**Background**
University field-robotics groups and volunteer search teams need a six-wheeled rugged outdoor rover: a driven platform, operated by radio, that carries their own instruments over grass, gravel and mud. They maintain it themselves with hand tools. We expect to build 50 a year. We are a small engineering firm with general metalworking, machining and printing, and regular suppliers of castings, mouldings, profiles, heat treatment, coatings and catalogue parts.

**Goals**
- Carry 50 kg, with the mounting surface at most 400 mm above the ground.
- Reach 2 m/s, turn on the spot, and climb 15° continuously when laden.
- Hold itself unpowered on 30°, yet be free to push when dead.
- Work for two hours at 1 m/s on grass between charges.
- Stop and hold from a button on the machine or from the operator's radio, without relying on software.
- Offer satellite positioning, and power and data for the payload.

**Constraints**
- Empty mass: 125 kg.
- At most 1,300 mm long and 700 mm high with aerials fitted, to stow in a van bay; at most 850 mm wide, for doorways.
- Clear an 80 mm stone between the wheels.
- 24 V supply, to suit the users' chargers; 2,000 W of rated motor power.
- IP64. The battery space must be ventilated to the standard for the battery type chosen.
- Payload frames have two rows of M8 bolts, 320 mm apart; the positions along the rows vary.
- The rear must accept a 2 inch square hitch shank to SAE J684, with a level 5/8 inch pin 63.5 mm inside the mouth.
- Each recovery point must take a pull of 1,100 N.
- Works cost below €9,000. Where cost and mass conflict, cost comes first.

## Design

**What the ground asks of each side**

I size everything for 193 kg: 143 kg estimated empty, plus 50 kg of payload. That is 1,893 N, or 316 N a wheel when shared equally.

A 15° climb takes 490 N, and rolling at 10% on grass adds 183 N. On a 355 mm tyre that is 673 × 0.1775 / 2 = 60 N m a side.

Turning on the spot is harder, because the four end wheels scrub sideways. With wheels 394 mm apart and a track of 610 mm, each side needs about 145 N m times the friction coefficient: 58 N m at 0.4 on loose ground, and 116 N m at 0.8 on firm ground. Rolling adds 17 N m a side on loose ground and about 8 on firm.

**Skidding instead of steering**

A steered 355 × 140 mm tyre at 30° of lock sweeps 299 mm of width. Inside the 850 mm limit, two of them leave 252 mm for the hull, and a gearmotor with its brake and encoder is already 268 mm long. Skid steering needs no pivots and gives 750 mm over the tyres.

Three 406 mm tyres in line, with 39 mm gaps, would take 1,296 mm and leave only 4 mm for a hitch mouth behind them. The 145/70-6 size gives 1,142 mm over the tyres and 1,174 mm with the hitch and its plug. There are no springs; soft tyres do that work. This saves cost, but a wheel can lift on rough ground.

**Two motors and six driven wheels**

Six wheel motors would mean six gearboxes, brakes and driver channels, and a wheel that alone has grip would get only its own motor's torque. One 1,000 W motor a side, with chains to all three axles, can send everything to that wheel. The cost limit settles it.

Each motor gives 2.4 N m rated and 5.8 N m peak. A 15:1 gearbox and a 13-to-26-tooth chain make 30:1. At 86% efficiency that is 62 N m rated and 150 N m peak a side. At 4,000 rpm the wheels turn at 133 rpm, which is 2.48 m/s.

The motors cannot lie end to end in a 284 mm bay, so they lie crosswise, one behind the other, 128 mm apart. Their primary chains therefore have 42 and 62 links.

At peak a primary chain pulls 150 / 0.0527 = 2.8 kN, inside the gearbox's 4.2 kN radial rating, which the maker must confirm for a pull 41 mm out from the flange. A link chain on 20 teeth pulls at most 150 / 0.0406 = 3.7 kN. The axle pitch is 31 chain pitches, so the 82-link chains close evenly.

**Tension without idlers**

Sliding motors would tension only the primary chains, and idlers would put wearing parts in a closed bay. Instead, each axle runs 8 mm off centre in a round aluminium cartridge, which is loosened and turned from outside. The front and rear axles can move 15 mm outward and the middle one 8 mm either way. That takes up just under 2% of wear in all three chains of a side. Turning also shifts an axle's height by a few millimetres, which the tyres absorb.

Both bearings of an axle sit in one turned bore, 50 mm apart, so their alignment doesn't depend on a weld. The front axle is loaded worst: its two chains pull the same way, 47 and 26 mm beyond the inner bearing's middle. That is 2.85 × 47.4 + 3.7 × 26.4 = 233 N m, or 152 MPa in the 25 mm section. Such peaks are short; at the rated 62 N m it is 63 MPa, reversing at every turn. 42CrMo4 quenched and tempered to 1,000 MPa endures about 500 / 3 = 167 MPa at a keyway or bearing seat, so it suits that.

**A low hull with a raised battery box**

The floor lies 98 mm up and the deck's top 271 mm. Upright 55 Ah batteries are 208 mm tall and don't fit below that deck. Lifting the whole deck to the battery lid's 344 mm would put 80 mm rails at 424 mm, over the limit. So only the rear of the deck carries a box, 276 mm wide, between the rails. The rail tops stay at 351 mm.

The payload's varying bolt positions call for slotted rails: 40 × 80 mm profile, 320 mm between centres, taking M8 slot nuts. With 490 N in the middle of a 937 mm span, one rail sees 115 N m. At 100 MPa that needs a section modulus of only 1.2 cm³, and this profile has several times that.

Lithium batteries would be much lighter, but lead-acid is cheaper and the brief puts cost first. The pair stores 24 × 55 = 1,320 Wh. At 1 m/s and 10% rolling resistance the motors draw about 265 W and the electrics 65 W, so two hours use half of it.

**Plate, tube and bar for fifty a year**

The hull is laser-cut 5052 plate, folded and MIG-welded, which needs no casting patterns or press dies. The floor, sides and chain-bay walls are 6 mm. Steel at 3 mm would weigh nearly half as much again and be less stiff in bending.

Welding moves the walls, so thick rings on the sides are bored and tapped afterwards, and the rim is tapped afterwards too. The outline has to let the cutters reach these faces from outside.

Hubs, axles and sprockets are turned steel. Rim halves are spun from 2 mm DC01. The pod and socket block are printed in nylon, since a mould would not pay. The bumper is S235 tube and plate, cut and welded. A 1,100 N pull on a lug, 126 mm out from the receiver, stresses its 30 mm bar to under 60 MPa.

Gearmotors, batteries, driver, chains, bearings, tyres, seals and sockets are bought.

**Water, gas and current**

Foam under the deck and lid is squeezed from 3 to 2 mm against steel stops. Each axle has a double-lip seal and each cartridge an O-ring.

The battery bay is closed off from the rest. By IEC 62485-2, written for stationary batteries, it needs 28 × 0.05 × 12 cells × 8 mA/Ah × 55 Ah / 1,000 = 7.4 cm² at inlet and outlet. Two filtered hoods give 8 cm² each.

Drive current passes a 150 A fuse, the main switch, a 120 A breaker and a contactor. Both motors at peak want 240 A, so a hard turn can last only briefly.

The stop button, the radio's contact and a self-holding relay lie in series with the contactor and brake coils. Any one of them cuts the drive and closes the brakes. T handles on the front wall release the brakes by cable.

The heavy battery leads leave the battery bay on the right, the thin aerial and stop-button leads on the left. No cable enters a chain bay.

**Building and mending it**

Weld, machine and coat the hull. Hold each sprocket in its bay and push the finished cartridge's axle through it. Fit the battery tray and the driver. Lower the gearmotors into their open slots, close and tension the chains, then fit the electronics and bumper. The deck comes next, then batteries, lid and wheels.

The deck's power and data meet the hull in one blind-mate connector. The stop button and aerials unplug separately. Ten screws open the battery lid. Axle seals change from outside once the hub is off, and two plugged ports a side serve to oil the chains and feel their slack. Hand tools are enough for all this.

**Check against the brief**

- Payload 50 kg, mounting surface below 400 mm: met; 351 mm.
- Speed 2 m/s: met; 2.48 m/s at the motor's rated speed.
- Climb 15° continuously: to be tested; 60 of 62 N m a side on grass leaves almost no margin. If the motors overheat, they need 18:1 gearboxes, which give 74 N m and still 2.07 m/s.
- Turn on the spot: met, but only within the short-time rating of 150 N m a side. Loose ground takes about 75 and firm ground 124, and a hot motor is derated.
- Hold on 30°: met where friction reaches tan 30° = 0.58, so not on loose ground at 0.4; 168 N m needed, and the brakes give 2 × 4 × 30 = 240.
- Push when dead; stop without software: to be tested on each machine. The hand releases and the series stop circuit provide for them.
- Two hours' work: to be tested.
- Positioning, payload power and data: met; a satellite aerial, 24 V at 15 A and Ethernet.
- Mass 125 kg: missed. Wheels 40, batteries 34, hull and bumper 23, gearmotors 19, deck and rails 12, the rest 15: 143 kg. Lead-acid is the main reason. Reaching 125 needs a battery pack of at most 125 − (143 − 34) = 16 kg, which means lithium; before release one has to be found that takes the users' chargers and gives 240 A at peak, and if none keeps within the €9,000, the buyer must be asked whether 143 kg will do.
- Size: met; 1,174 × 750 × 615 mm of 1,300 × 850 × 700. A whip aerial over 349 mm would break the height limit; this one is 264 mm.
- Clear 80 mm: met; 98 mm, of which the soft tyres take about 5 when laden.
- 24 V and 2,000 W: met; 2 × 12 V and 2 × 1,000 W.
- IP64: missed. The battery bay breathes through dust filters, which aren't dust-tight; the rest is to be tested. Before release the hoods need dust-tight elements instead, tested for the air they pass as well as for dust; with lead-acid that takes a fan, as natural draught hardly gets through them.
- Battery ventilation: missed. Clean filters give 8 cm² against 7.4 by the stationary standard, but the one for vehicles, IEC 62485-3, goes by the charger's current at the end of charging. The filters must be kept free of mud. Hydrogen must not gather when they aren't, so with lead-acid the fan must be sized before release by IEC 62485-3 for the users' chargers, and charging must be cut off when too little air passes.
- M8 rows: met; continuous slots 320 mm apart.
- Hitch: to be tested with the users' pins. Shank and pin hole fit, but the shackles leave only 105 mm beside the receiver for putting the pin in. If that is too little, the lugs must move outward.
- Recovery pull 1,100 N: met; under 60 MPa in the bumper bar, which yields at 235.
- Fifty a year: met; no process here needs a press die or a mould.
- Cost €9,000: not costed; suppliers' prices and works hours must be added up before release. Two motors, lead-acid batteries, no suspension and laser-cut plate serve it.

The batteries also put the weight behind the middle axle, so the front wheels run light.

The model doesn't have these changes yet: it still has the lead-acid batteries and the hoods with dust filters, and lacks the dust-tight elements, the fan and the charging cut-off.

design.py (build123d, millimetres) builds the pieces and their assembly, and ends with product, the parts list, where each made piece names the folder of its shop programs. Its other words: bodies: what moves as one, the first standing still; joins: how the copies of a body hold; joints: a tree, each at 0 in the pose drawn; couples: gears, screws, belts and cables; rolls: how it runs on the floor; cables: drawn only; order: each copy with the way it comes from, and how far; show: about six seconds of the product at work; along: threaded on before the wire is fixed; carries: the load of its use; yearly: how many are made in a year; spec: the ratings, loads, sizes and flows of such a product; drives: what moves each axis; tools: tool points with their payload. Part 1 of 3:

FILE: design.py
"""Six-wheeled skid-steer carrier. The front is -x, the left side -y."""
import math

from build123d import *


# ---- Wheels
TYRE_D, TYRE_W, LUGS, LUG_ARC, LUG_H = 355, 140, 24, 9, 8
BEAD_GRIP = 1  # the free bead is this much under its seat
LUG_ROWS = ((-13, 13, 0), (19, 41, 0.5), (-41, -19, 0.5), (47, 72, 0), (-72, -47, 0))  # from, to, stagger
AXLE_Z = TYRE_D / 2
CHAIN_PITCH = 12.7  # ISO 606 08B-1
AXLE_PITCH = 31 * CHAIN_PITCH
WHEEL_Y = 305
BEAD_R, BEAD_HEEL, BEAD_TOE, BEAD_TAPER = 151.6 / 2, 53, 41, 5  # ETRTO rim code 6
RIM_T, RIM_BEND, RIM_BARREL_R, HUMP_Z, HUMP_W = 2, 4, 74.2, 36, 12  # the hump rises to the bead's diameter
JOGGLE_R, JOGGLE_H, JOGGLE_SLOPE, RIM_RING = 61.5, 2, 35, (130, 5)  # the two joggles squeeze the O-ring to 4
RIM_FLANGE = ((84, 57), (88, 63))
STUD_CIRCLE, STUD_HOLE = 101.6, 10.5  # 4 x 4 inch wheel pattern
VALVE_Z, VALVE_HOLE, VALVE_TURN = 19, 11.5, 22.5  # TR412 valve hole
STEM_D, STEM_L, STEM_GRIP = 7.7, 24, 7  # 8V1 valve thread
HUB_D, HUB_L, HUB_FLANGE_D, HUB_FLANGE_T, HUB_BACK = 42, 52, 120, 8, 6
HUB_WINDOW, WINDOW_CIRCLE = 24, 90  # room for the rim screws' heads, and for a key to the cartridge's screws
HUB_Y = WHEEL_Y - RIM_T - HUB_FLANGE_T - HUB_BACK
RIM_BORE = HUB_D + 0.5

# ---- Hull
FRONT_X, REAR_X, HULL_Y = -485, 465, 210
FLOOR_Z, NOSE, HULL_T, HULL_BEND = 98, 50, 6, 10  # the belly is the skid plate
FLOOR_TOP = FLOOR_Z + HULL_T
FRAME_Z, FRAME_T, FRAME_OVER, FRAME_W = 258, 8, 4, 21
FRAME_TOP = FRAME_Z + FRAME_T
BAY_Y, INNER_T = 142, 6  # centre bay between the chain bays
BATTERY_WALL_X, MOTOR_WALL_X, MOTOR_WALL_TOP, BULKHEAD_T = 78, -338, 215, 4
DOUBLER_T, WALL_BORE, PLUG_HOLE = 16, 77, 35
BLIND_TAP, BLIND_DRILL = 12, 14  # the doublers' threads are blind, so that no water passes
GASKET_T, GASKET_SET = 2, 1.6  # solid gaskets and flat sealing rings, free and squeezed
FOAM_T, FOAM_SET, FOAM_STOP_D, FOAM_STOP_HOLE = 3, 2, 10, 9.6  # closed-cell gaskets, squeezed down to a steel stop at each screw
CLEAR = {3: 3.4, 4: 4.5, 5: 5.5, 6: 6.6, 8: 9, 10: 11}
CLINCH_HOLE = {4: 5.4, 5: 6.4, 8: 10.5}  # self-clinching nuts

# ---- Deck, rails and what stands on them
DECK_T = 3
DECK_Z = FRAME_TOP + FOAM_SET
DECK_TOP = DECK_Z + DECK_T
DECK_L, DECK_W, DECK_X = REAR_X - FRONT_X + 2 * FRAME_OVER, 2 * (HULL_Y + FRAME_OVER), (FRONT_X + REAR_X) / 2
DECK_EDGE, DECK_SIDE_PITCH, DECK_END_PITCH = 13, 111, 115
DECK_SCREWS = [(DECK_X + k * DECK_SIDE_PITCH, s * (DECK_W / 2 - DECK_EDGE)) for s in (-1, 1) for k in range(-4, 5)] + [
    (DECK_X + s * (DECK_L / 2 - DECK_EDGE), k * DECK_END_PITCH) for s in (-1, 1) for k in (-1, 0, 1)]
RAIL_L, RAIL_W, RAIL_H, RAIL_Y, RAIL_CORNER = 980, 40, 80, 160, 4  # 40 x 80 profile, slot 8
SLOT_W, SLOT_LIP, SLOT_INSIDE, SLOT_DEPTH, RAIL_CORE, RAIL_TAP = 8.2, 4.3, 20, 12.2, 6.8, 20
RAIL_Z = DECK_TOP + RAIL_H / 2
RAIL_BOLTS = [DECK_X + 164 * (k - 2.5) for k in range(6)]
CAP_T, GUARD_T, GUARD_L, GUARD_H = 4, 2, 32, 78
BOX_X, BOX_L, BOX_H, BOX_T, BOX_RIM, BOX_PLAY = 262, 364, 68, 2, 20, 2
BOX_W, BOX_TOP = 2 * (RAIL_Y - BOX_PLAY) - RAIL_W, DECK_TOP + BOX_H
HATCH_RIM, LID_T, LID_EDGE, LID_PITCH = 8, 3, 12, 105
LID_Z = BOX_TOP + FOAM_SET
LID_SCREWS = [((k - 1.5) * LID_PITCH, s * (BOX_W / 2 - LID_EDGE)) for s in (-1, 1) for k in range(4)] + [
    (s * (BOX_L / 2 - LID_EDGE), 0) for s in (-1, 1)]
STOP_Y, STOP_HOLE, STOP_TRAVEL, BOX_PORT_DROP = -75, 22.5, 4, 35  # 22 mm panel hole
HOOD_Y, HOOD_HOLE, HOOD_BORE = {-1: 0, 1: 60}, 40.5, 35  # M40 x 1.5 vents in both ends of the box; IEC 62485-2 asks 7.4 cm2 of each
SWITCH_AT, SWITCH_W, SWITCH_HOLE, SWITCH_PITCH = (-228, 12), 62, 46, 48
BLOCK_AT, BLOCK_L, BLOCK_W, BLOCK_H, BLOCK_WALL, BLOCK_WAY, SOCKET_PITCH = (-92, 58), 140, 54, 28, 3, 26, 40
BLOCK_EDGE, BLOCK_PITCH = 7, 42  # two rows of screws from under the deck press the gasket all round
BLOCK_SCREWS = [((k - 1.5) * BLOCK_PITCH, s * (BLOCK_W / 2 - BLOCK_EDGE)) for k in range(4) for s in (-1, 1)]
VENT_AT, PORT_HOLE = (-290, -26), 12.5  # M12 x 1.5 vents and glands
BRACKET_T, BRACKET_BEND, SHELF_RISE, SHELF_REACH, SHELF_D, SHELF_HOLE = 5, 5, 35, 44, 54, 16.5
MAST_X = RAIL_L / 2 + CAP_T + SHELF_REACH
ANTENNA_H, MAST_STUD, POD_STUD, POD_PLUG_TURN = 264, 24, 22, 250
POD_D, POD_TOP_D, POD_H, POD_FOOT, POD_WALL, POD_CROWN, POD_CIRCLE = 60, 50, 106, 45, 2.5, 12, 40

# ---- Bumper
HITCH_Z, HITCH_PLATE, HITCH_BOLTS = 214, (130, 84, 6), (100, 56)  # the bolt heads lie inside the hull on bonded seals
RECEIVER_W, RECEIVER_WALL, RECEIVER_L = 60, 4, 128  # SAE J684 receiver for a 2 inch square shank
HITCH_PIN, PIN_DEPTH = 16.5, 63.5  # level 5/8 inch pin, 2 1/2 inch inside the mouth
BAR_W, BAR_WALL, BAR_L, BAR_REACH = 30, 3, 160, 30
BAR_X = REAR_X + HITCH_PLATE[2] + BAR_REACH
LUG_Y, LUG_REACH, LUG_W, LUG_T = 156, 24, 26, 10
SHACKLE_D, SHACKLE_GAP, SHACKLE_INSIDE = 10, 20, 40
GLAND_Y, GLAND_Z = 105, 244

# ---- Axle line, from the chain bay outward
# Each axle runs in an eccentric cartridge, which is turned from outside to tension the chains: the front one first, then middle and rear.
# Front and rear move 15 mm outward and the middle one 8 either way, which takes up 2% of wear in all three chains of a side
ECCENTRIC, AXLE_TURNS = 8, (30, -90, 150)  # where the front, middle and rear axle stand from their pad's centre, with new chains
SHAFT_D, BEARING_D, BEARING_W, BEARING_SPAN, BEARING_RINGS = 25, 52, 18, 50, (34, 44)  # 4205; the rings' shoulders
SEAT_D, SLIDE_D = 25.01, 24.98  # k6 under the outer bearing; g6 under the clamped inner bearing, sprocket and hub
SPIGOT_D, SPIGOT_PLAY, BARREL_D = 76, 0.04, 62
PAD_D, PAD_CIRCLE, PAD_HOLES, FLANGE_T, SLOT_ARC, SPANNER_HOLE = 114, 96, 8, 10, 45, 8
SEAL_D, SEAL_W, SEAL_GRIP, COLLAR_D, RIB_D, RIB_W, END_PLAY = 45, 7, 0.3, 32, 42, 3, 0.2
CLIP_D, CLIP_T, CLIP_GROOVE, CLIP_LAND = 55, 2, 2.15, 3  # DIN 472 52 x 2
ORING_GROOVE_D, ORING_GROOVE_W, ORING_BACK = 72.8, 2.7, 5
SPACER_D, SPACER_BORE, SPACER_L, END_WASHER_T = 32, 25.2, BEARING_SPAN - BEARING_W, 5
SPROCKET_L, ROW_PITCH, WAIST_D, BOSS_D, BOSS_EDGE = 42, 21, 45, 38, 2
PAD_Y, SPIGOT_L = HULL_Y + DOUBLER_T, DOUBLER_T + HULL_T
BEARING_Y = [PAD_Y - SPIGOT_L + CLIP_LAND + CLIP_T + k * BEARING_SPAN for k in (0, 1)]
SEAL_Y, SPROCKET_Y = BEARING_Y[1] + BEARING_W + RIB_W, BEARING_Y[0] - SPROCKET_L
AXLE_Y = SPROCKET_Y + 0.5
AXLE_THREAD_L, AXLE_RELIEF, AXLE_TAP, AXLE_CENTRE = 30, (13, 4), 22, 3
AXLE_COLLAR = (BEARING_Y[1] + BEARING_W - AXLE_Y, HUB_Y - AXLE_Y)
AXLE_SHOULDER = AXLE_COLLAR[1] + HUB_L - 1
AXLE_L = AXLE_SHOULDER + AXLE_THREAD_L
KEY_W, KEY_H, KEY_SEAT, KEYWAY_TO = 8, 7, 4, 15.8  # DIN 6885 A
KEYS = ((SPROCKET_Y + SPROCKET_L / 2, 36), (HUB_Y + HUB_L / 2, 40))  # middle and length

# ---- Chains and motors
ROLLER_D, CHAIN_INSIDE, LINK_H, LINK_T, TOOTH_W, TOOTH_H, TOOTH_BEVEL = 8.51, 7.75, 11.8, 1.6, 7.2, 3, (4, 1)
SEATING_ANGLE, FLANK_FACTOR, FLANK_L = 135, 0.15, 5  # between the narrowest and the widest tooth gap of ISO 606
LINK_TEETH, WHEEL_TEETH, PINION_TEETH, GEARBOX_RATIO = 20, 26, 13, 15
CHAIN_Y = [SPROCKET_Y + k * ROW_PITCH + TOOTH_W / 2 for k in (0, 1)]
PRIMARY_SPAN = {-1: 140.3, 1: 268.6}  # 42 and 62 links
MOTOR_X = {s: span - AXLE_PITCH for s, span in PRIMARY_SPAN.items()}
PLATE_W, PLATE_T, PLATE_BELOW, PLATE_ABOVE, PLATE_EAR, PLATE_BORE = 116, 12, 58, 86, 77, 44
PLATE_TOP_SCREWS, PLATE_EAR_SCREW = [(-46, 56), (46, 56)], (64, -38)
OIL_PORTS = [(s * (MOTOR_X[-1] + PLATE_EAR_SCREW[0]), AXLE_Z + PLATE_EAR_SCREW[1]) for s in (-1, 1)]  # between the tyres; the front ones face the ear screws
MOTOR_Y, MOTOR_SLOT = BAY_Y - PLATE_T, 50
PILOT_D, PILOT_L, GEARBOX_CIRCLE, GEARBOX_SINK = 68, 3, 80, 6.5  # size 90 planetary flange
GEARBOX_D, GEARBOX_L, MOTOR_D, MOTOR_L, BRAKE_D, BRAKE_L, ENCODER_D, ENCODER_L = 90, 96, 108, 128, 84, 32, 44, 12
OUTPUT_D, PINION_L, PINION_HUB_D, PINION_KEY_W, PINION_KEY_L, PINION_KEY_SEAT, PINION_KEYWAY_TO = 22, 36, 37, 6, 32, 3.5, 13.8
PINION_END = SPROCKET_Y + TOOTH_W - MOTOR_Y
LEVER_BACK, LEVER_R, LEVER_SWING, LEVER_STOP, RELEASE_TRAVEL = 13, 52, 20, 34, 18  # hand release of a brake
RELEASE_Y, RELEASE_Z = GEARBOX_L + MOTOR_L + LEVER_BACK - MOTOR_Y, AXLE_Z + LEVER_R

# ---- Batteries and electrics
BATTERY_L, BATTERY_W, BATTERY_H, BATTERY_X, BATTERY_GAP, POST_AT = 229, 138, 208, 251, 14, (-51, 85)  # group 22NF
TRAY_T, TRAY_H, TRAY_PLAY, PAD_T, TIE_Y = 3, 22, 1.5, 3, 50
BATTERY_Z = FLOOR_TOP + TRAY_T + PAD_T
BATTERY_TOP = BATTERY_Z + BATTERY_H
CLAMP_L, CLAMP_W, CLAMP_H = 144, 56, 18
TERMINAL_FUSE_L, TRIM_L, TRIM_T, TRIM_LEG = 58, 140, 1.5, 5
DRIVER_X, DRIVER_L, DRIVER_W, DRIVER_STUDS, DRIVER_PAD = 4, 140, 228, (112, 212), 1
DRIVER_WAYS_X, DRIVER_WAY_PITCH, DRIVER_H, DRIVER_PLUG = -42, 24, 52, (-14, -84)
POWER_PARTS = {"Breaker": ((66, 236), (32, 0)), "Bus bar": ((64, 190), (40, 0)), "Contactor": ((-12, 215), (0, 34)), "Fuse block": ((-84, 205), (0, 42)),
               "Return diode": ((32, 164), (28, 0)), "Precharge resistor": ((100, 164), (22, 0))}  # middle (y, z), stud offset
POWER_STUDS = [(y + s * dy, z + s * dz) for (y, z), (dy, dz) in POWER_PARTS.values() for s in (-1, 1)]
WAY_Y, GROMMET_HOLE, LEAD_D, LEAD_CLIP_X = 124, 20, 8, 160
GROMMETS = [(WAY_Y, 236), (WAY_Y, 190), (-WAY_Y, 245)]
THIN_LEADS = ((0, -4, 5), (-3.6, 2.4, 4), (3.6, 2.4, 4))  # place in the left grommet, and diameter
LOOM_Y, LOOM_Z, LOOM_PITCH, LOOM_CLIPS, CLIP_STUD_DROP = -113, 250, 7, (-65, -170), 20
DOCK_AT, DOCK_L, DOCK_W, DOCK_Z, DOCK_H, DOCK_EARS, DOCK_NOSE = (-4, 88), 88, 32, 246, 32, 52, (22, 70, 10)  # the deck's connector parts at DOCK_Z
DOCK_FOOT_Z = DOCK_Z - DOCK_H + 8
CHARGE_FUSE_AT, CHARGE_FUSE_EARS = (-185, 62), 48
WALL_STUDS = {-1: [(x, LOOM_Z - CLIP_STUD_DROP) for x in LOOM_CLIPS],
              1: [(LEAD_CLIP_X, z - CLIP_STUD_DROP) for _, z in GROMMETS[:2]] + [(DOCK_AT[0] + s * DOCK_EARS / 2, DOCK_FOOT_Z) for s in (-1, 1)]}
DECK_STUDS = [(x + s * ears / 2, y) for (x, y), ears in ((DOCK_AT, DOCK_EARS), (CHARGE_FUSE_AT, CHARGE_FUSE_EARS)) for s in (-1, 1)]
SHELF_X, SHELF_L, SHELF_W, SHELF_T, POST_H = -410, 112, 224, 3, 50
SHELF_Z = FLOOR_TOP + POST_H
SHELF_POSTS = [(x, s * 104) for x in (-4, 46) for s in (-1, 1)]
BOARD_Y, BOARD_L, BOARD_W, BOARD_T, BOARD_HOLES, BOARD_POST = -56, 104, 80, 1.6, (94, 70), 10
BOARD_Z = SHELF_Z + SHELF_T + BOARD_POST
BOARD_PLUGS = {"supply": (44, -25), "contactor": (44, -15), "right brake": (44, -5), "left brake": (44, 5), "stop button": (44, 15),
               "radio stop": (44, 25), "driver": (-45, -22), "right encoder": (-45, -4), "left encoder": (-45, 17), "usb": (-22, 8)}
COMPUTER_Y, RADIO_Y, UNIT_EARS = 20, 75, 98
FLOOR_UNIT_X, CONVERTER_Y, CONVERTER_EARS, IMU_Y, IMU_EARS = -398, -45, 76, 45, 48

# ---- Standard parts: thread: (head across, head high, key), or (across flats, high, high with insert)
CAP_HEAD = {3: (5.5, 3, 2.5), 4: (7, 4, 3), 6: (10, 6, 5), 8: (13, 8, 6), 10: (16, 10, 8)}
BUTTON_HEAD = {3: (5.7, 1.65, 2), 4: (7.6, 2.2, 2.5), 5: (9.5, 2.75, 3), 8: (14, 4.4, 5)}
HEX_HEAD = {6: (10, 4), 8: (13, 5.3), 10: (16, 6.4)}
NUT = {4: (7, 3.2, 5), 5: (8, 4.7, 6.2), 6: (10, 5.2, 7), 8: (13, 6.8, 9.2), 10: (16, 8.4, 11.4), 16: (24, 14.8, 19.6)}
WASHER_BORE, WASHER_D, WASHER_T = 8.4, 16, 1.6
CLINCH = {4: (7.9, 2), 5: (8.7, 2), 8: (12.7, 5.5)}

UP = (Align.CENTER, Align.CENTER, Align.MIN)
DOWN = (Align.CENTER, Align.CENTER, Align.MAX)
AXLES = (-AXLE_PITCH, 0, AXLE_PITCH)


def polar(r, angle):
    return (r * math.cos(math.radians(angle)), r * math.sin(math.radians(angle)))


def corners(across, high):
    return [(i * across / 2, j * high / 2) for i in (-1, 1) for j in (-1, 1)]


def bolt_circle(d, start=45, count=4):
    return [polar(d / 2, start + 360 * k / count) for k in range(count)]


def pitch_radius(teeth):
    return CHAIN_PITCH / 2 / math.sin(math.pi / teeth)


def turned(points):
    """The half section of a round piece, from (radius, z) corners."""
    with BuildSketch(Plane.XZ) as section:
        with BuildLine():
            Polyline(*points, close=True)
        make_face()
    return section.sketch


def seat_radius(z):
    """Of the tapered bead seat, on the tyre's side."""
    return BEAD_R - (BEAD_HEEL - z) * math.tan(math.radians(BEAD_TAPER))


PADS = [(x - polar(ECCENTRIC, turn)[0], AXLE_Z - polar(ECCENTRIC, turn)[1]) for x, turn in zip(AXLES, AXLE_TURNS)]
VALVE_SEAT = Rot(0, 0, VALVE_TURN) * Pos(RIM_BARREL_R - RIM_T, 0, VALVE_Z) * Rot(0, -90, 0)
FLOOR_STUDS = {6: [(BATTERY_X, s * TIE_Y) for s in (-1, 1)],
               5: [(DRIVER_X + x, y) for x, y in corners(*DRIVER_STUDS)],
               4: [(SHELF_X + x, y) for x, y in SHELF_POSTS] + [
                   (FLOOR_UNIT_X, y + s * ears / 2) for y, ears in ((CONVERTER_Y, CONVERTER_EARS), (IMU_Y, IMU_EARS)) for s in (-1, 1)]}


# ======== Hull ========
def hull_profile(inset, top):
    """The hull from the side, in x and height, inset from its outer skin."""
    front, rear, floor = FRONT_X + inset, REAR_X - inset, FLOOR_Z + inset
    nose = NOSE - inset * (1 - math.tan(math.radians(22.5)))
    with BuildSketch() as profile:
        Polygon((front, top), (front, floor + nose), (front + nose, floor), (rear - nose, floor), (rear, floor + nose), (rear, top), align=None)
        fillet(profile.vertices().filter_by(lambda v: v.Y < top - 1), HULL_BEND + HULL_T - inset)
    return profile.sketch


def belly_blank():
    outside, inside = hull_profile(0, FRAME_Z), hull_profile(HULL_T, FRAME_Z)
    with BuildPart() as belly:
        with BuildSketch(Plane.XZ):
            add(outside)
            add(inside, mode=Mode.SUBTRACT)
        extrude(amount=HULL_Y - HULL_T, both=True)
        with BuildSketch(Plane.YZ.offset(REAR_X)):
            with Locations(*[(y, HITCH_Z + z) for y, z in corners(*HITCH_BOLTS)]):
                Circle(CLEAR[8] / 2)
            with Locations((-GLAND_Y, GLAND_Z), (GLAND_Y, GLAND_Z)):
                Circle(PORT_HOLE / 2)
        extrude(amount=-HULL_T, mode=Mode.SUBTRACT)
        with BuildSketch(Plane.YZ.offset(FRONT_X)):
            with Locations((-RELEASE_Y, RELEASE_Z), (RELEASE_Y, RELEASE_Z)):  # brake releases
                Circle(PORT_HOLE / 2)
        extrude(amount=HULL_T, mode=Mode.SUBTRACT)
    return belly.part


def make_belly():
    blank = belly_blank()
    with BuildPart() as belly:
        add(blank)
        with BuildSketch(Plane.XY.offset(FLOOR_Z)):
            for d, places in FLOOR_STUDS.items():  # flush clinch studs
                with Locations(*places):
                    Circle(d / 2)
        extrude(amount=HULL_T, mode=Mode.SUBTRACT)
    return belly.part


def make_side_wall():
    outline = hull_profile(0, FRAME_Z)
    with BuildPart() as wall:
        with BuildSketch():
            add(outline)
            with Locations(*PADS):
                Circle(WALL_BORE / 2, mode=Mode.SUBTRACT)
            with Locations(*OIL_PORTS):  # to oil the chains and feel their slack
                Circle(PLUG_HOLE / 2, mode=Mode.SUBTRACT)
        extrude(amount=HULL_T)
    return wall.part


def inner_wall(side):
    """Chain-bay wall: the gearmotor drops into its open slot, and the axles' end bolts go in through the round holes."""
    outline = hull_profile(HULL_T, FRAME_Z)
    with BuildPart() as wall:
        with BuildSketch():
            add(outline)
            with Locations((DECK_X, FRAME_Z + FRAME_T / 2)):
                Rectangle(DECK_L - 2 * FRAME_W - 1, FRAME_T)
            with Locations(*[(x, AXLE_Z) for x in AXLES]):
                Circle(PLUG_HOLE / 2, mode=Mode.SUBTRACT)
            with Locations((MOTOR_X[side], FRAME_TOP)):
                SlotCenterToCenter(2 * (FRAME_TOP - AXLE_Z), MOTOR_SLOT, rotation=90, mode=Mode.SUBTRACT)
            for places, d in ((PLATE_TOP_SCREWS, CLINCH_HOLE[8]), ([PLATE_EAR_SCREW], CLEAR[8])):
                with Locations(*[(MOTOR_X[side] - side * x, AXLE_Z + z) for x, z in places]):
                    Circle(d / 2, mode=Mode.SUBTRACT)
            with Locations(*WALL_STUDS[side]):
                Circle(4 / 2, mode=Mode.SUBTRACT)
        extrude(amount=INNER_T)
    return wall.part


def make_left_inner_wall():
    return inner_wall(-1)


def make_right_inner_wall():
    return inner_wall(1)


def make_battery_bulkhead():
    with BuildPart() as wall:
        with BuildSketch():
            with Locations((0, (FLOOR_TOP + FRAME_TOP) / 2)):
                Rectangle(2 * BAY_Y, FRAME_TOP - FLOOR_TOP)
            with Locations(*GROMMETS):
                Circle(GROMMET_HOLE / 2, mode=Mode.SUBTRACT)
            with Locations(*POWER_STUDS):
                Circle(5 / 2, mode=Mode.SUBTRACT)
        extrude(amount=BULKHEAD_T)
    return wall.part


def make_motor_bulkhead():
    with BuildPart() as wall:
        with BuildSketch():
            with Locations((0, (FLOOR_TOP + MOTOR_WALL_TOP) / 2)):
                Rectangle(2 * BAY_Y, MOTOR_WALL_TOP - FLOOR_TOP)
                with GridLocations(88, 0, 3, 1):  # air ways
                    Circle(30, mode=Mode.SUBTRACT)
        extrude(amount=BULKHEAD_T)
    return wall.part


def make_top_frame():
    with BuildPart() as frame:
        with BuildSketch():
            with Locations((DECK_X, 0)):
                RectangleRounded(DECK_L, DECK_W, 6)
                RectangleRounded(DECK_L - 2 * FRAME_W, DECK_W - 2 * FRAME_W, 6, mode=Mode.SUBTRACT)
        extrude(amount=FRAME_T)
        with Locations(*DECK_SCREWS):
            Hole(5 / 2)
    return frame.part


def make_outer_doubler():
    """Four of its threads lie under the cartridge's slots, however that is turned."""
    with BuildPart() as ring:
        Cylinder(PAD_D / 2, DOUBLER_T, align=UP)
        with Locations((0, 0, DOUBLER_T)):
            CounterSinkHole(SPIGOT_D / 2, SPIGOT_D / 2 + 1, counter_sink_angle=90)  # H7, with a lead-in
            with Locations(*bolt_circle(PAD_CIRCLE, 0, PAD_HOLES)):
                Hole(8 / 2, BLIND_TAP)
                Hole(6.8 / 2, BLIND_DRILL)
    return ring.part


# ======== Deck ========
def make_deck():
    with BuildPart() as deck:
        with BuildSketch():
            with Locations((DECK_X, 0)):
                RectangleRounded(DECK_L, DECK_W, 6)
            with Locations((BOX_X, 0)):  # battery hatch
                RectangleRounded(BOX_L - 2 * HATCH_RIM, BOX_W - 2 * HATCH_RIM, 6, mode=Mode.SUBTRACT)
            with Locations(*DECK_SCREWS):
                Circle(CLEAR[5] / 2, mode=Mode.SUBTRACT)
            with Locations(*[(x, s * RAIL_Y) for x in RAIL_BOLTS for s in (-1, 1)]):
                Circle(CLEAR[8] / 2, mode=Mode.SUBTRACT)
            with Locations(SWITCH_AT):
                Circle(SWITCH_HOLE / 2, mode=Mode.SUBTRACT)
                with Locations(*corners(SWITCH_PITCH, SWITCH_PITCH)):
                    Circle(CLINCH_HOLE[4] / 2, mode=Mode.SUBTRACT)
            with Locations(BLOCK_AT):
                SlotCenterToCenter(2 * SOCKET_PITCH, BLOCK_WAY, mode=Mode.SUBTRACT)
                with Locations(*BLOCK_SCREWS):
                    Circle(CLEAR[4] / 2, mode=Mode.SUBTRACT)
            with Locations(VENT_AT):
                Circle(PORT_HOLE / 2, mode=Mode.SUBTRACT)
            with Locations(*DECK_STUDS):  # flush clinch studs, whose heads the powder coat seals over
                Circle(4 / 2, mode=Mode.SUBTRACT)
        extrude(amount=DECK_T)
    return deck.part


def make_deck_gasket():
    """Seals the rim, and the top of the battery bay's walls."""
    strip, front, rear = 14, DECK_X - DECK_L / 2 + FRAME_W, DECK_X + DECK_L / 2 - FRAME_W
    wall_y, wall_x = BAY_Y + INNER_T / 2 - 2, BATTERY_WALL_X + BULKHEAD_T / 2 - 2
    with BuildPart() as gasket:
        with BuildSketch():
            with Locations((DECK_X, 0)):
                RectangleRounded(DECK_L, DECK_W, 6)
            for x0, x1 in ((front, wall_x - strip / 2), (wall_x + strip / 2, rear)):
                with Locations(((x0 + x1) / 2, 0)):
                    RectangleRounded(x1 - x0, 2 * wall_y - strip, 4, mode=Mode.SUBTRACT)
            inner, outer = wall_y + strip / 2, DECK_W / 2 - FRAME_W
            with Locations(*[(DECK_X, s * (inner + outer) / 2) for s in (-1, 1)]):
                RectangleRounded(rear - front, outer - inner, 4, mode=Mode.SUBTRACT)
            with Locations(*DECK_SCREWS):
                Circle(FOAM_STOP_HOLE / 2, mode=Mode.SUBTRACT)
        extrude(amount=FOAM_T)
    return gasket.part


def rail_section():
    half, neck = RAIL_W / 2, SLOT_INSIDE / 2 - SLOT_W / 2
    slot = [(half + 1, SLOT_W / 2), (half - SLOT_LIP, SLOT_W / 2), (half - SLOT_LIP, SLOT_INSIDE / 2),
            (half - SLOT_DEPTH + neck, SLOT_INSIDE / 2), (half - SLOT_DEPTH, SLOT_W / 2)]
    slot = slot + [(x, -y) for x, y in reversed(slot)]
    with BuildSketch() as section:
        RectangleRounded(RAIL_W, RAIL_H, RAIL_CORNER)
        for s in (-1, 1):
            with Locations(*[Location((0, s * half, 0), turn) for turn in (0, 180, s * 90)]):
                Polygon(*slot, align=None, mode=Mode.SUBTRACT)
            with Locations((0, s * half)):
                Circle(RAIL_CORE / 2, mode=Mode.SUBTRACT)
            with Locations(*[(k * (half - 4.7), s * (RAIL_H / 2 - 4.7)) for k in (-1, 1)]):
                RectangleRounded(5.4, 5.4, 2, mode=Mode.SUBTRACT)
        Polygon((17.5, 7.5), (12, 7.5), (5.5, 13.5), (-5.5, 13.5), (-12, 7.5), (-17.5, 7.5), (-17.5, -7.5), (-12, -7.5), (-5.5, -13.5),
                (5.5, -13.5), (12, -7.5), (17.5, -7.5), align=None, mode=Mode.SUBTRACT)
    return section.sketch


def make_rail():
    section = rail_section()
    with BuildPart() as rail:
        extrude(Plane.YZ * section, amount=RAIL_L / 2, both=True)
        with Locations(*[Pos(s * RAIL_L / 2, 0, k * RAIL_W / 2) * Rot(0, s * 90, 0) for s in (-1, 1) for k in (-1, 1)]):
            Hole(8 / 2, RAIL_TAP)
    return rail.part


def make_rail_cap():
    with BuildPart() as cap:
        with BuildSketch():
            RectangleRounded(RAIL_W, RAIL_H, RAIL_CORNER)
            with GridLocations(0, RAIL_W, 1, 2):
                Circle(CLEAR[8] / 2, mode=Mode.SUBTRACT)
        extrude(amount=CAP_T)
    return cap.part


def channel(width, height, t):
    """A folded U, open upward, with an inside radius of one thickness."""
    with BuildSketch() as section:
        with Locations((0, height)):
            RectangleRounded(width, 2 * height, 2 * t)
            RectangleRounded(width - 2 * t, 2 * (height - t), t, mode=Mode.SUBTRACT)
        with Locations((0, 2 * height)):
            Rectangle(2 * width, 2 * height, mode=Mode.SUBTRACT)
    return section.sketch


def make_rail_guard():
    """Closes a rail's front end, and wraps round its sides."""
    section = channel(RAIL_W + 4 * GUARD_T, GUARD_L, GUARD_T)
    with BuildPart() as guard:
        extrude(Plane.XZ * section, amount=GUARD_H / 2, both=True)
        with GridLocations(0, RAIL_W, 1, 2):
            Hole(CLEAR[8] / 2)
    return guard.part


def folded_tray(length, width, height, t):
    """A base with four walls, which meet corner to corner over a relief."""
    across, along, gap = channel(width, height, t), channel(length, height, t), 0.3
    with BuildPart() as tray:
        extrude(Plane.YZ * across, amount=length / 2 - 2 * t, both=True)
        extrude(Plane.XZ * along, amount=width / 2 - 2 * t, both=True)
        with Locations(*[(0, s * (width - t) / 2, 3 * t) for s in (-1, 1)]):
            Box(length - 2 * (t + gap), t, height - 3 * t, align=UP)
        with Locations(*[(s * (length - t) / 2, 0, 3 * t) for s in (-1, 1)]):
            Box(t, width - 2 * (t + gap), height - 3 * t, align=UP)
    return tray.part


def make_battery_box():
    """Built rim down, as it is folded."""
    shell = folded_tray(BOX_L, BOX_W, BOX_H, BOX_T)
    with BuildPart() as box:
        add(shell)
        with BuildSketch():
            RectangleRounded(BOX_L - 2 * BOX_RIM, BOX_W - 2 * BOX_RIM, 6)
            with Locations(*LID_SCREWS):
                Circle(CLINCH_HOLE[5] / 2)
        extrude(amount=BOX_T, mode=Mode.SUBTRACT)
        for x, y, d in ((BOX_L / 2, -STOP_Y, STOP_HOLE), *[(way * BOX_L / 2, -y, HOOD_HOLE) for way, y in HOOD_Y.items()]):
            with Locations(Pos(x, y, BOX_PORT_DROP) * Rot(0, 90, 0)):
                Cylinder(d / 2, 4 * BOX_T, mode=Mode.SUBTRACT)
    return box.part


def make_corner_seal():
    """A bead of sealant in a corner of the battery box, which lies at the origin."""
    t, shell = BOX_T, Pos(-BOX_L / 2, -BOX_W / 2, 0) * folded_tray(BOX_L, BOX_W, BOX_H, BOX_T)
    with BuildPart() as bead:
        with BuildSketch(Plane.XY.offset(t / 2)):
            Polygon((-t / 2, -t), (-t, -t / 2), (-6 * t, -t / 2), (-6 * t, -t), (-t, -6 * t), (-t / 2, -6 * t), align=None)
        extrude(amount=BOX_H - t / 2)
        add(shell, mode=Mode.SUBTRACT)
    return bead.part


def make_switch_gasket():
    with BuildPart() as gasket:
        with BuildSketch():
            RectangleRounded(SWITCH_W, SWITCH_W, 7)
            Circle(SWITCH_HOLE / 2, mode=Mode.SUBTRACT)
            with Locations(*corners(SWITCH_PITCH, SWITCH_PITCH)):
                Circle(CLEAR[4] / 2, mode=Mode.SUBTRACT)
        extrude(amount=GASKET_T)
    return gasket.part


def make_block_gasket():
    with BuildPart() as gasket:
        with BuildSketch():
            RectangleRounded(BLOCK_L, BLOCK_W, 8)
            SlotCenterToCenter(2 * SOCKET_PITCH, BLOCK_WAY, mode=Mode.SUBTRACT)
            with Locations(*BLOCK_SCREWS):
                Circle(CLEAR[4] / 2, mode=Mode.SUBTRACT)
        extrude(amount=GASKET_T)
    return gasket.part


def make_lid_gasket():
    """A whole sheet, which also insulates the lid from the battery terminals."""
    with BuildPart() as gasket:
        with BuildSketch():
            RectangleRounded(BOX_L - 4 * BOX_T, BOX_W - 4 * BOX_T, 4)
            with Locations(*LID_SCREWS):
                Circle(FOAM_STOP_HOLE / 2, mode=Mode.SUBTRACT)
        extrude(amount=FOAM_T)
    return gasket.part


def make_battery_lid():
    with BuildPart() as lid:
        with BuildSketch():
            RectangleRounded(BOX_L + 2, BOX_W - 2, 4)
            with Locations(*LID_SCREWS):
                Circle(CLEAR[5] / 2, mode=Mode.SUBTRACT)
        extrude(amount=LID_T)
    return lid.part


def make_socket_block():
    with BuildPart() as block:
        with BuildSketch():
            RectangleRounded(BLOCK_L, BLOCK_W, 8)
        extrude(amount=BLOCK_H)
        fillet(block.edges().group_by(Axis.Z)[-1], 5)
        with BuildSketch():
            RectangleRounded(BLOCK_L - 2 * BLOCK_WALL, BLOCK_W - 2 * BLOCK_WALL, 5)
            with Locations(*[(x * 1.05, y * 1.15) for x, y in BLOCK_SCREWS]):  # insert bosses
                RectangleRounded(17, 17, 5, mode=Mode.SUBTRACT)
        extrude(amount=BLOCK_H - BLOCK_WALL, mode=Mode.SUBTRACT)
        with GridLocations(SOCKET_PITCH, 0, 3, 1):
            Hole(20.6 / 2)
        with Locations(*BLOCK_SCREWS):
            Cylinder(5 / 2, 10, align=UP, mode=Mode.SUBTRACT)
    return block.part


def mast_bracket_blank():
    top, foot = SHELF_RISE + BRACKET_T, RAIL_CORNER - RAIL_H / 2
    with BuildPart() as bracket:
        with BuildSketch(Plane.XZ) as section:
            Polygon((0, foot), (BRACKET_T, foot), (BRACKET_T, SHELF_RISE), (SHELF_REACH, SHELF_RISE), (SHELF_REACH, top), (0, top), align=None)
            fillet(section.vertices().sort_by_distance((BRACKET_T, SHELF_RISE, 0))[0], BRACKET_BEND)
            fillet(section.vertices().sort_by_distance((0, top, 0))[0], BRACKET_BEND + BRACKET_T)
        extrude(amount=RAIL_W / 2 - 2, both=True)
        with Locations((SHELF_REACH, 0, SHELF_RISE)):
            Cylinder(SHELF_D / 2, BRACKET_T, align=UP)
            Hole(SHELF_HOLE / 2)
    return bracket.part


def make_mast_bracket():
    """Its leg lies on a rail cap; upright it carries the whip, turned over the pod."""
    blank = mast_bracket_blank()
    with BuildPart() as bracket:
        add(blank)
        with Locations(*[(SHELF_REACH + x, y, SHELF_RISE) for x, y in bolt_circle(POD_CIRCLE, 0, 3)]):
            Hole(CLEAR[3] / 2)
        with Locations(*[Pos(0, 0, s * RAIL_W / 2) * Rot(0, 90, 0) for s in (-1, 1)]):
            Hole(CLEAR[8] / 2)
    return bracket.part


def make_pod():
    with BuildPart() as pod:
        with BuildSketch(Plane.XZ) as section:
            Polygon((0, 0), (SHELF_D / 2, 0), (POD_D / 2, POD_FOOT), (POD_TOP_D / 2, POD_H), (0, POD_H), align=None)
            fillet(section.vertices().group_by(Axis.Y)[-1].sort_by(Axis.X)[-1], POD_CROWN)
        revolve(axis=Axis.Z)
        offset(amount=-POD_WALL, openings=pod.faces().sort_by(Axis.Z)[0])
        with PolarLocations(POD_CIRCLE / 2 + 1, 3):  # insert bosses
            Cylinder(5, 12, align=UP)
        with PolarLocations(POD_CIRCLE / 2, 3):
            Cylinder(4 / 2, 8, align=UP, mode=Mode.SUBTRACT)
    return pod.part


# ======== Bumper ========
def make_hitch_plate():
    with BuildPart() as plate:
        with BuildSketch():
            RectangleRounded(*HITCH_PLATE[:2], 8)
            with Locations(*corners(*HITCH_BOLTS)):
                Circle(CLEAR[8] / 2, mode=Mode.SUBTRACT)
        extrude(amount=HITCH_PLATE[2])
    return plate.part


def square_tube(width, wall, length):
    with BuildPart() as tube:
        with BuildSketch():
            RectangleRounded(width, width, 2 * wall)
            RectangleRounded(width - 2 * wall, width - 2 * wall, wall, mode=Mode.SUBTRACT)
        extrude(amount=length)
    return tube.part


def make_hitch_receiver():
    tube = square_tube(RECEIVER_W, RECEIVER_WALL, RECEIVER_L)
    with BuildPart() as receiver:
        add(tube)
        with Locations(Pos(0, 0, RECEIVER_L - PIN_DEPTH) * Rot(0, 90, 0)):
            Hole(HITCH_PIN / 2)
    return receiver.part


def make_bumper_bar():
    return square_tube(BAR_W, BAR_WALL, BAR_L)


def make_tow_lug():
    """Its hole is the origin, and its foot stands on the bar at -x."""
    with BuildPart() as lug:
        with BuildSketch():
            Circle(LUG_W / 2)
            Rectangle(LUG_REACH, LUG_W, align=(Align.MAX, Align.CENTER))
            Circle(CLEAR[10] / 2, mode=Mode.SUBTRACT)
        extrude(amount=LUG_T)
    return lug.part


def make_shackle():
    """The pin lies along z, and the bow hangs toward -y."""
    d, half, drop = SHACKLE_D, (SHACKLE_GAP + SHACKLE_D) / 2, SHACKLE_D / 2 + SHACKLE_INSIDE - SHACKLE_GAP / 2
    with BuildPart() as shackle:
        with BuildLine(Plane.YZ) as bow:
            Line((0, half), (-drop, half))
            ThreePointArc((-drop, half), (-drop - half, 0), (-drop, -half))
            Line((-drop, -half), (0, -half))
        with BuildSketch(Plane.XZ):
            with Locations((0, half)):
                Circle(d / 2)
        sweep(path=bow.wire())
        with Locations((0, 0, -half), (0, 0, half)):
            Cylinder(d, d + 1)
        Cylinder(d / 2, 2 * half, align=DOWN, mode=Mode.SUBTRACT)
        Cylinder(d / 2 + 0.2, 2 * half, align=UP, mode=Mode.SUBTRACT)
    return shackle.part


def make_shackle_pin():
    r, end = SHACKLE_D / 2, SHACKLE_GAP / 2 + SHACKLE_D + 0.5
    section = turned([(0, -end), (r - 0.6, -end), (r, 0.6 - end), (r, end), (r + 2, end), (r + 2, end + 3), (0, end + 3)])
    with BuildPart() as pin:
        revolve(section, Axis.Z)
        with Locations(Pos(0, 0, end + 7) * Rot(90, 0, 0)):
            Cylinder(r + 1.5, 4)
            Cylinder(1.5, 4, mode=Mode.SUBTRACT)
    return pin.part


# ======== Axles and wheels ========
def axle_section():
    r, seat, collar, (inner, outer) = SLIDE_D / 2, SEAT_D / 2, COLLAR_D / 2, AXLE_COLLAR
    seat_from, root, relief_end = inner - BEARING_W - 1, AXLE_RELIEF[0] / 2, AXLE_SHOULDER + AXLE_RELIEF[1]
    return [(0, 0), (r - 1, 0), (r, 1), (r, seat_from), (seat, seat_from + 1), (seat, inner), (collar - 0.7, inner), (collar, inner + 2),
            (collar, outer - 0.5), (collar - 0.5, outer), (r, outer), (r, AXLE_SHOULDER - 1), (r - 1, AXLE_SHOULDER),
            (root, AXLE_SHOULDER), (root, relief_end), (8, relief_end), (8, AXLE_L - 1.5), (root, AXLE_L),
            (AXLE_CENTRE * math.tan(math.radians(30)), AXLE_L), (0, AXLE_L - AXLE_CENTRE)]


def make_axle():
    section = turned(axle_section())
    with BuildPart() as axle:
        revolve(section, Axis.Z)
        with BuildSketch(Plane.YZ.offset(SHAFT_D / 2 - KEY_SEAT)):
            for y, length in KEYS:
                with Locations((0, y - AXLE_Y)):
                    SlotOverall(length, KEY_W, rotation=90)
        extrude(amount=KEY_H, mode=Mode.SUBTRACT)
        Cylinder(10 / 2, AXLE_TAP, align=UP, mode=Mode.SUBTRACT)
        Cylinder(8.5 / 2, AXLE_TAP + 5, align=UP, mode=Mode.SUBTRACT)
    return axle.part


def make_outer_housing():
    """The cartridge. z = 0 is the flange's seat, and the axle lies off centre toward +x.
    The bearings go in from the spigot, between rib and circlip; the seal goes in from outside."""
    end, spigot, bore, rim, barrel, top = -SPIGOT_L, (SPIGOT_D - SPIGOT_PLAY) / 2, BEARING_D / 2, PAD_D / 2, BARREL_D / 2, FLANGE_T
    seat, rib, seal = BEARING_Y[0] - PAD_Y, SEAL_Y - RIB_W + END_PLAY - PAD_Y, SEAL_Y - PAD_Y
    mouth = seal + SEAL_W + 1
    pad = turned([(0, end), (spigot - 1, end), (spigot, end + 1), (spigot, -ORING_BACK - ORING_GROOVE_W), (ORING_GROOVE_D / 2, -ORING_BACK - ORING_GROOVE_W),
                  (ORING_GROOVE_D / 2, -ORING_BACK), (spigot, -ORING_BACK), (spigot, 0), (rim - 0.5, 0), (rim, 0.5), (rim, top), (0, top)])
    nose = turned([(0, top), (barrel, top), (barrel, mouth - 3), (barrel - 3, mouth), (0, mouth)])
    hollow = turned([(0, end), (bore + 1, end), (bore, end + 1), (bore, seat - CLIP_GROOVE), (CLIP_D / 2, seat - CLIP_GROOVE), (CLIP_D / 2, seat), (bore, seat),
                     (bore, rib), (RIB_D / 2, rib), (RIB_D / 2, seal), (SEAL_D / 2, seal), (SEAL_D / 2, mouth - 1), (SEAL_D / 2 + 0.5, mouth), (0, mouth)])
    shift, axle = Pos(ECCENTRIC, 0, 0), Axis((ECCENTRIC, 0, 0), (0, 0, 1))
    with BuildPart() as housing:
        revolve(pad, Axis.Z)
        revolve(shift * nose, axle)
        revolve(shift * hollow, axle, mode=Mode.SUBTRACT)
        with BuildSketch():
            for k in range(4):
                with BuildLine(mode=Mode.PRIVATE) as slot:
                    CenterArc((0, 0), PAD_CIRCLE / 2, 45 + 90 * k - SLOT_ARC / 2, SLOT_ARC)
                SlotArc(slot.edge(), CLEAR[8])
            with Locations(*bolt_circle(PAD_CIRCLE, 90, 2)):  # for a pin spanner
                Circle(SPANNER_HOLE / 2)
        extrude(amount=top, mode=Mode.SUBTRACT)
    return housing.part


def bush(outside, bore, length, edge=0.5):
    with BuildPart() as ring:
        Cylinder(outside / 2, length, align=UP)
        Hole(bore / 2)
        if edge:
            chamfer(ring.edges().filter_by(GeomType.CIRCLE), edge)
    return ring.part


def make_spacer():
    return bush(SPACER_D, SPACER_BORE, SPACER_L)


def make_end_washer():
    return bush(SPACER_D, CLEAR[10], END_WASHER_T)


def make_hub():
    r, bore, rim, face = HUB_D / 2, SHAFT_D / 2, HUB_FLANGE_D / 2, HUB_BACK + HUB_FLANGE_T
    section = turned([(bore + 1, 0), (r - 1, 0), (r, 1), (r, HUB_BACK), (rim - 1, HUB_BACK), (rim, HUB_BACK + 1), (rim, face - 1), (rim - 1, face),
                      (r, face), (r, HUB_L - 1), (r - 1, HUB_L), (bore + 0.5, HUB_L), (bore, HUB_L - 0.5), (bore, 1)])
    with BuildPart() as hub:
        revolve(section, Axis.Z)
        Box(KEYWAY_TO, KEY_W, HUB_L, align=(Align.MIN, Align.CENTER, Align.MIN), mode=Mode.SUBTRACT)
        with Locations(*bolt_circle(STUD_CIRCLE, 0)):
            Hole(10 / 2)
        with Locations(*bolt_circle(WINDOW_CIRCLE)):
            Hole(HUB_WINDOW / 2)
    return hub.part


def rim_line():
    """The dished side of a rim half, in radius and height: disc, joggle, barrel, hump, bead seat and flange."""
    t, barrel, raised = RIM_T, RIM_BARREL_R - RIM_T, RIM_T + JOGGLE_H
    hollow, crown = RIM_BEND, RIM_BEND + RIM_T
    with BuildLine() as line:
        FilletPolyline((RIM_BORE / 2, t), (JOGGLE_R, t), (JOGGLE_R + JOGGLE_H / math.tan(math.radians(JOGGLE_SLOPE)), raised), (barrel, raised),
                       (barrel, BEAD_TOE - HUMP_W), (BEAD_R - t, HUMP_Z), (seat_radius(BEAD_TOE) - t, BEAD_TOE), (seat_radius(BEAD_HEEL + t) - t, BEAD_HEEL + t), *RIM_FLANGE,
                       radius=(hollow, crown, hollow, crown, hollow, crown, crown, hollow))
    return line.wire()


def rim_half(valve):
    line = rim_line()
    with BuildPart() as rim:
        with BuildSketch(Plane.XZ):
            make_face(line.offset_2d(RIM_T, side=Side.RIGHT).edges())
        revolve(axis=Axis.Z)
        with Locations(*bolt_circle(STUD_CIRCLE, 0)):
            Hole(STUD_HOLE / 2)
        with Locations(*bolt_circle(STUD_CIRCLE)):
            Hole(CLEAR[6] / 2)
        if valve:
            with Locations(VALVE_SEAT):
                Cylinder(VALVE_HOLE / 2, 3 * RIM_T, mode=Mode.SUBTRACT)
    return rim.part


def make_outer_rim():
    return rim_half(True)


def make_inner_rim():
    return rim_half(False)


def make_tyre():
    r, w, step, tread = TYRE_D / 2, TYRE_W / 2, 360 / LUGS, TYRE_D / 2 - LUG_H
    with BuildSketch() as wall:
        with BuildLine():
            ThreePointArc((150, -58), (tread, 0), (150, 58))
            ThreePointArc((146, -53), (tread - 6, 0), (146, 53))
            for s in (-1, 1):
                ThreePointArc((150, s * 58), (120, s * (w - 0.5)), (87, s * 55.5))
                Polyline((87, s * 55.5), (80, s * 54), *[(seat_radius(z) - BEAD_GRIP, s * z) for z in (47.5, BEAD_TOE)], (85, s * 43))
                ThreePointArc((85, s * 43), (120, s * (w - 6.5)), (146, s * 53))
        make_face()
    with BuildSketch() as band:
        with BuildLine():
            ThreePointArc((157, -62), (r, 0), (157, 62))
            ThreePointArc((148, -55.5), (tread - 3, 0), (148, 55.5))
            for s in (-1, 1):
                Polyline((157, s * 62), (147, s * (w - 1)), (134, s * w), (132, s * (w - 5)), (148, s * 55.5))
        make_face()
    casing, wedge = Plane.XZ * wall.sketch, turned([(JOGGLE_R, -TYRE_W), (TYRE_D, -TYRE_W), (TYRE_D, TYRE_W), (JOGGLE_R, TYRE_W)])
    with BuildPart() as pitch:  # one pitch of the tread, from the middle of a centre lug to the next
        revolve(casing, Axis.Z, step)
        for y0, y1, stagger in LUG_ROWS:
            with BuildSketch(mode=Mode.PRIVATE) as patch:
                add(band.sketch)
                with Locations((r, (y0 + y1) / 2)):
                    Rectangle(r, y1 - y0, mode=Mode.INTERSECT)
            for middle in ((stagger,) if stagger else (0, 1)):
                revolve(Rot(0, 0, middle * step - LUG_ARC / 2) * Plane.XZ.location * patch.sketch, Axis.Z, LUG_ARC)
        revolve(wedge, Axis.Z, step, mode=Mode.INTERSECT)
    skin = pitch.faces().filter_by(lambda face: 0.01 < math.degrees(math.atan2(face.center().Y, face.center().X)) < step - 0.01)
    return Part([Solid(Shell([Rot(0, 0, k * step) * face for k in range(LUGS) for face in skin])).clean()])


def make_valve():
    """z = 0 is the dished side of the rim."""
    r = VALVE_HOLE / 2
    section = turned([(0, -5.5), (7, -5.5), (7.5, -RIM_T), (r, -RIM_T), (r, 3), (4, 14), (STEM_D / 2, 14), (STEM_D / 2, STEM_L), (0, STEM_L)])
    with BuildPart() as valve:
        revolve(section, Axis.Z)
    return valve.part


def make_valve_elbow():
    """Turns the valve's mouth parallel to the axle, where an air chuck reaches it."""
    knee = STEM_L + 6
    with BuildPart() as elbow:
        with Locations((0, 0, knee)):
            Cylinder(5, knee - STEM_L + STEM_GRIP, align=DOWN)
            Sphere(5.5)
        with Locations(Pos(0, 0, knee) * Rot(0, 90, 0)):
            Cylinder(4.5, 20, align=UP)
        with Locations((0, 0, STEM_L)):
            Hole(STEM_D / 2, STEM_GRIP)
    return elbow.part


# ======== Chain drive ========
def tip_radius(teeth):
    return round(pitch_radius(teeth) * math.cos(math.pi / teeth) + TOOTH_H, 1)


def tooth_gap(teeth):
    """ISO 606 08B-1: three points on each arc of the gap on +x (flank, roller seat, flank), which runs out past the tips."""
    pitch_r, seat = pitch_radius(teeth), ROLLER_D / 2 + 0.1
    flank, half = FLANK_FACTOR * ROLLER_D * (teeth + 2), (SEATING_ANGLE - 90 / teeth) / 2
    centre, rise = Vector(pitch_r, 0) - Vector(polar(seat + flank, -half)), math.degrees(FLANK_L / flank)
    upper = [tuple(centre + Vector(polar(flank, rise * f - half)))[:2] for f in (1, 0.5, 0)]
    lower = [(x, -y) for x, y in reversed(upper)]
    return upper, [upper[-1], (pitch_r - seat, 0), lower[0]], lower


def tooth_row(teeth, z):
    """The rim of a turned blank, bevelled to lead the chain on."""
    tip, (down, side) = tip_radius(teeth), TOOTH_BEVEL
    return [(tip - down, z), (tip, z + side), (tip, z + TOOTH_W - side), (tip - down, z + TOOTH_W)]


def sprocket(rows, outline, bore, key_w, key_to):
    """A turned blank from its outline; rows of (teeth, z) are cut in it, with a tooth gap and the keyway on +x."""
    length, r = outline[-1][1], bore / 2
    section = turned([(r + 0.5, 0), *outline, (r + 1, length), (r, length - 1), (r, 0.5)])
    with BuildPart() as wheel:
        revolve(section, Axis.Z)
        for teeth, z in rows:
            arcs = tooth_gap(teeth)
            with BuildSketch(mode=Mode.PRIVATE) as gap:
                with BuildLine():
                    for arc in arcs:
                        ThreePointArc(*arc)
                    Polyline(arcs[-1][-1], (tip_radius(teeth) + 2, 0), arcs[0][0])
                make_face()
            with BuildSketch(Plane.XY.offset(z)):
                with PolarLocations(0, teeth):
                    add(gap.sketch)
            extrude(amount=TOOTH_W, mode=Mode.SUBTRACT)
        Box(key_to, key_w, length, align=(Align.MIN, Align.CENTER, Align.MIN), mode=Mode.SUBTRACT)
    return wheel.part


def axle_sprocket(inner_teeth):
    """Both rows of an axle in one piece, so that only its own wheel's torque passes the key; the boss bears on the inner bearing."""
    waist, boss = WAIST_D / 2, BOSS_D / 2
    outline = [*tooth_row(inner_teeth, 0), (waist, TOOTH_W), (waist, ROW_PITCH), *tooth_row(LINK_TEETH, ROW_PITCH),
               (boss, ROW_PITCH + TOOTH_W), (boss, SPROCKET_L - BOSS_EDGE), (boss - BOSS_EDGE, SPROCKET_L)]
    return sprocket([(inner_teeth, 0), (LINK_TEETH, ROW_PITCH)], outline, SHAFT_D, KEY_W, KEYWAY_TO)


def make_link_sprocket():
    return axle_sprocket(LINK_TEETH)


def make_drive_sprocket():
    return axle_sprocket(WHEEL_TEETH)

def make_pinion():
    hub = PINION_HUB_D / 2
    outline = [*tooth_row(PINION_TEETH, 0), (hub, TOOTH_W), (hub, PINION_L - 1), (hub - 1, PINION_L)]
    return sprocket([(PINION_TEETH, 0)], outline, OUTPUT_D, PINION_KEY_W, PINION_KEYWAY_TO)


def chain(teeth, other_teeth, span):
    """A closed roller chain round a sprocket at the origin and one at span along +x."""
    big, small = pitch_radius(teeth), pitch_radius(other_teeth)
    lean = math.degrees(math.asin((big - small) / span))
    on_big, on_small = teeth * (90 + lean) / 360, other_teeth * (90 - lean) / 360
    half = round(on_big + on_small + span * math.cos(math.radians(lean)) / CHAIN_PITCH)
    leave, meet = Vector(polar(big, 90 - lean)), Vector(polar(small, 90 - lean)) + Vector(span, 0)
    pins = [Vector(polar(big, 180 - 360 * k / teeth)) if k <= on_big else
            Vector(polar(small, 360 * (half - k) / other_teeth)) + Vector(span, 0) if half - k <= on_small else
            leave + (meet - leave) * ((k - on_big) / (half - on_big - on_small)) for k in range(half + 1)]
    pins += [Vector(p.X, -p.Y) for p in pins[-2:0:-1]]
    links = [Location((a + b) / 2, math.degrees(math.atan2((b - a).Y, (b - a).X))) for a, b in zip(pins, pins[1:] + pins[:1])]
    with BuildPart() as loop:
        for layer in (0, 1):  # inner and outer plates
            with BuildSketch(Plane.XY.offset(CHAIN_INSIDE / 2 + layer * LINK_T), Plane.XY.offset(-CHAIN_INSIDE / 2 - (layer + 1) * LINK_T)):
                with Locations(*links[layer::2]):
                    SlotCenterToCenter(CHAIN_PITCH, LINK_H - layer)
            extrude(amount=LINK_T)
        with Locations(*pins):
            Cylinder(ROLLER_D / 2, CHAIN_INSIDE)
    return loop.part


def make_link_chain():
    return chain(LINK_TEETH, LINK_TEETH, AXLE_PITCH)


def make_left_primary_chain():
    return chain(WHEEL_TEETH, PINION_TEETH, PRIMARY_SPAN[-1])


def make_right_primary_chain():
    return chain(WHEEL_TEETH, PINION_TEETH, PRIMARY_SPAN[1])


def motor_plate_outline():
    half, ear_top = PLATE_W / 2, 2 * PLATE_EAR_SCREW[1] + PLATE_BELOW
    with BuildSketch() as outline:
        Polygon((-half, -PLATE_BELOW), (PLATE_EAR, -PLATE_BELOW), (PLATE_EAR, ear_top), (half, ear_top + PLATE_EAR - half), (half, PLATE_ABOVE), (-half, PLATE_ABOVE), align=None)
        fillet(outline.vertices(), 6)
        Circle(PLATE_BORE / 2, mode=Mode.SUBTRACT)
    return outline.sketch


def make_motor_plate():
    """z = 0 takes the gearbox, and the other face lies on the inner wall."""
    outline = motor_plate_outline()
    with BuildPart() as plate:
        extrude(outline, amount=PLATE_T)
        with Locations(*PLATE_TOP_SCREWS):
            Hole(CLEAR[8] / 2)
        with Locations(PLATE_EAR_SCREW):  # M8, screwed from the chain bay
            Hole(8 / 2)
        Cylinder(PILOT_D / 2, PILOT_L + 0.5, align=UP, mode=Mode.SUBTRACT)  # H7 for the gearbox pilot
        Cone(PILOT_D / 2 + 0.5, PILOT_D / 2, 0.5, align=UP, mode=Mode.SUBTRACT)
        with Locations(*[(x, y, PLATE_T) for x, y in bolt_circle(GEARBOX_CIRCLE)]):
            CounterBoreHole(CLEAR[6] / 2, 11 / 2, GEARBOX_SINK)
    return plate.part


# ======== Gearmotor: z = 0 is the mounting face, y is up ========
MOTOR_END = -GEARBOX_L - MOTOR_L
BRAKE_END = MOTOR_END - BRAKE_L
LEVER_Z = MOTOR_END - LEVER_BACK
BRUSH_Z, BRUSH_PITCH, BRUSH_RISE = MOTOR_END + 15, 14, MOTOR_D / 2 + 5


def make_gearbox():
    r = GEARBOX_D / 2
    section = turned([(12.6, PILOT_L), (PILOT_D / 2 - 0.5, PILOT_L), (PILOT_D / 2 - 0.01, PILOT_L - 0.5), (PILOT_D / 2 - 0.01, 0), (r, 0), (r, -30), (r - 1, -31),
                      (r - 1, -59), (r, -60), (r, 10 - GEARBOX_L), (MOTOR_D / 2, 10 - GEARBOX_L), (MOTOR_D / 2, -GEARBOX_L), (16, -GEARBOX_L),
                      (16, -60), (31, -60), (31, -23), (12.6, -23)])
    with BuildPart() as case:
        revolve(section, Axis.Z)
        with Locations(*bolt_circle(GEARBOX_CIRCLE)):
            Hole(6 / 2, 14)
    return case.part


def make_gearbox_output():
    """Planet carrier and shaft."""
    shoulder, end = PINION_END - PINION_L, PINION_END - 0.5
    section = turned([(0, -34), (29, -34), (29, -23.2), (12.5, -23.2), (12.5, shoulder), (OUTPUT_D / 2, shoulder), (OUTPUT_D / 2, end - 0.5),
                      (OUTPUT_D / 2 - 0.5, end), (4, end), (4, end - 19), (0, end - 19)])
    with BuildPart() as carrier:
        revolve(section, Axis.Z)
        with Locations((0, 0, -34)), PolarLocations(17.2, 3):
            Cylinder(13.5, 22, align=DOWN)
        with BuildSketch(Plane.YZ.offset(OUTPUT_D / 2 - PINION_KEY_SEAT)):
            with Locations((0, PINION_END - PINION_L / 2)):
                SlotOverall(PINION_KEY_L, PINION_KEY_W, rotation=90)
        extrude(amount=PINION_KEY_W, mode=Mode.SUBTRACT)
    return carrier.part


def make_motor_stator():
    r, top = MOTOR_D / 2, -GEARBOX_L
    section = turned([(7.6, top), (r, top), (r, top - 12), (r - 1.5, top - 12), (r - 1.5, MOTOR_END + 30), (r, MOTOR_END + 30), (r, MOTOR_END + 3),
                      (r - 3, MOTOR_END), (7.6, MOTOR_END), (7.6, MOTOR_END + 10), (r - 6, MOTOR_END + 10), (r - 6, MOTOR_END + 38), (37, MOTOR_END + 38),
                      (37, top - 18), (r - 6, top - 18), (r - 6, top - 10), (7.6, top - 10)])
    with BuildPart() as stator:
        revolve(section, Axis.Z)
        with Locations((0, r, BRUSH_Z)):  # brush terminals
            Box(24, 18, 26)
    return stator.part


def make_motor_rotor():
    """Sun pinion, armature, commutator, brake disc and code wheel on one shaft."""
    top, tail = -GEARBOX_L, BRAKE_END - ENCODER_L + 3
    section = turned([(0, -36), (3.5, -36), (3.5, -58), (7.5, -58), (7.5, top - 10.2), (12, top - 10.2), (12, top - 14), (30, top - 14), (36, top - 20),
                      (36, MOTOR_END + 40), (30, MOTOR_END + 32), (18, MOTOR_END + 32), (18, MOTOR_END + 14), (12, MOTOR_END + 14), (12, MOTOR_END + 10.2),
                      (7.5, MOTOR_END + 10.2), (7.5, MOTOR_END - 5), (30, MOTOR_END - 5), (30, MOTOR_END - 10), (4, MOTOR_END - 10), (4, tail + 3),
                      (14, tail + 3), (14, tail + 2), (4, tail + 2), (4, tail), (0, tail)])
    with BuildPart() as rotor:
        revolve(section, Axis.Z)
    return rotor.part
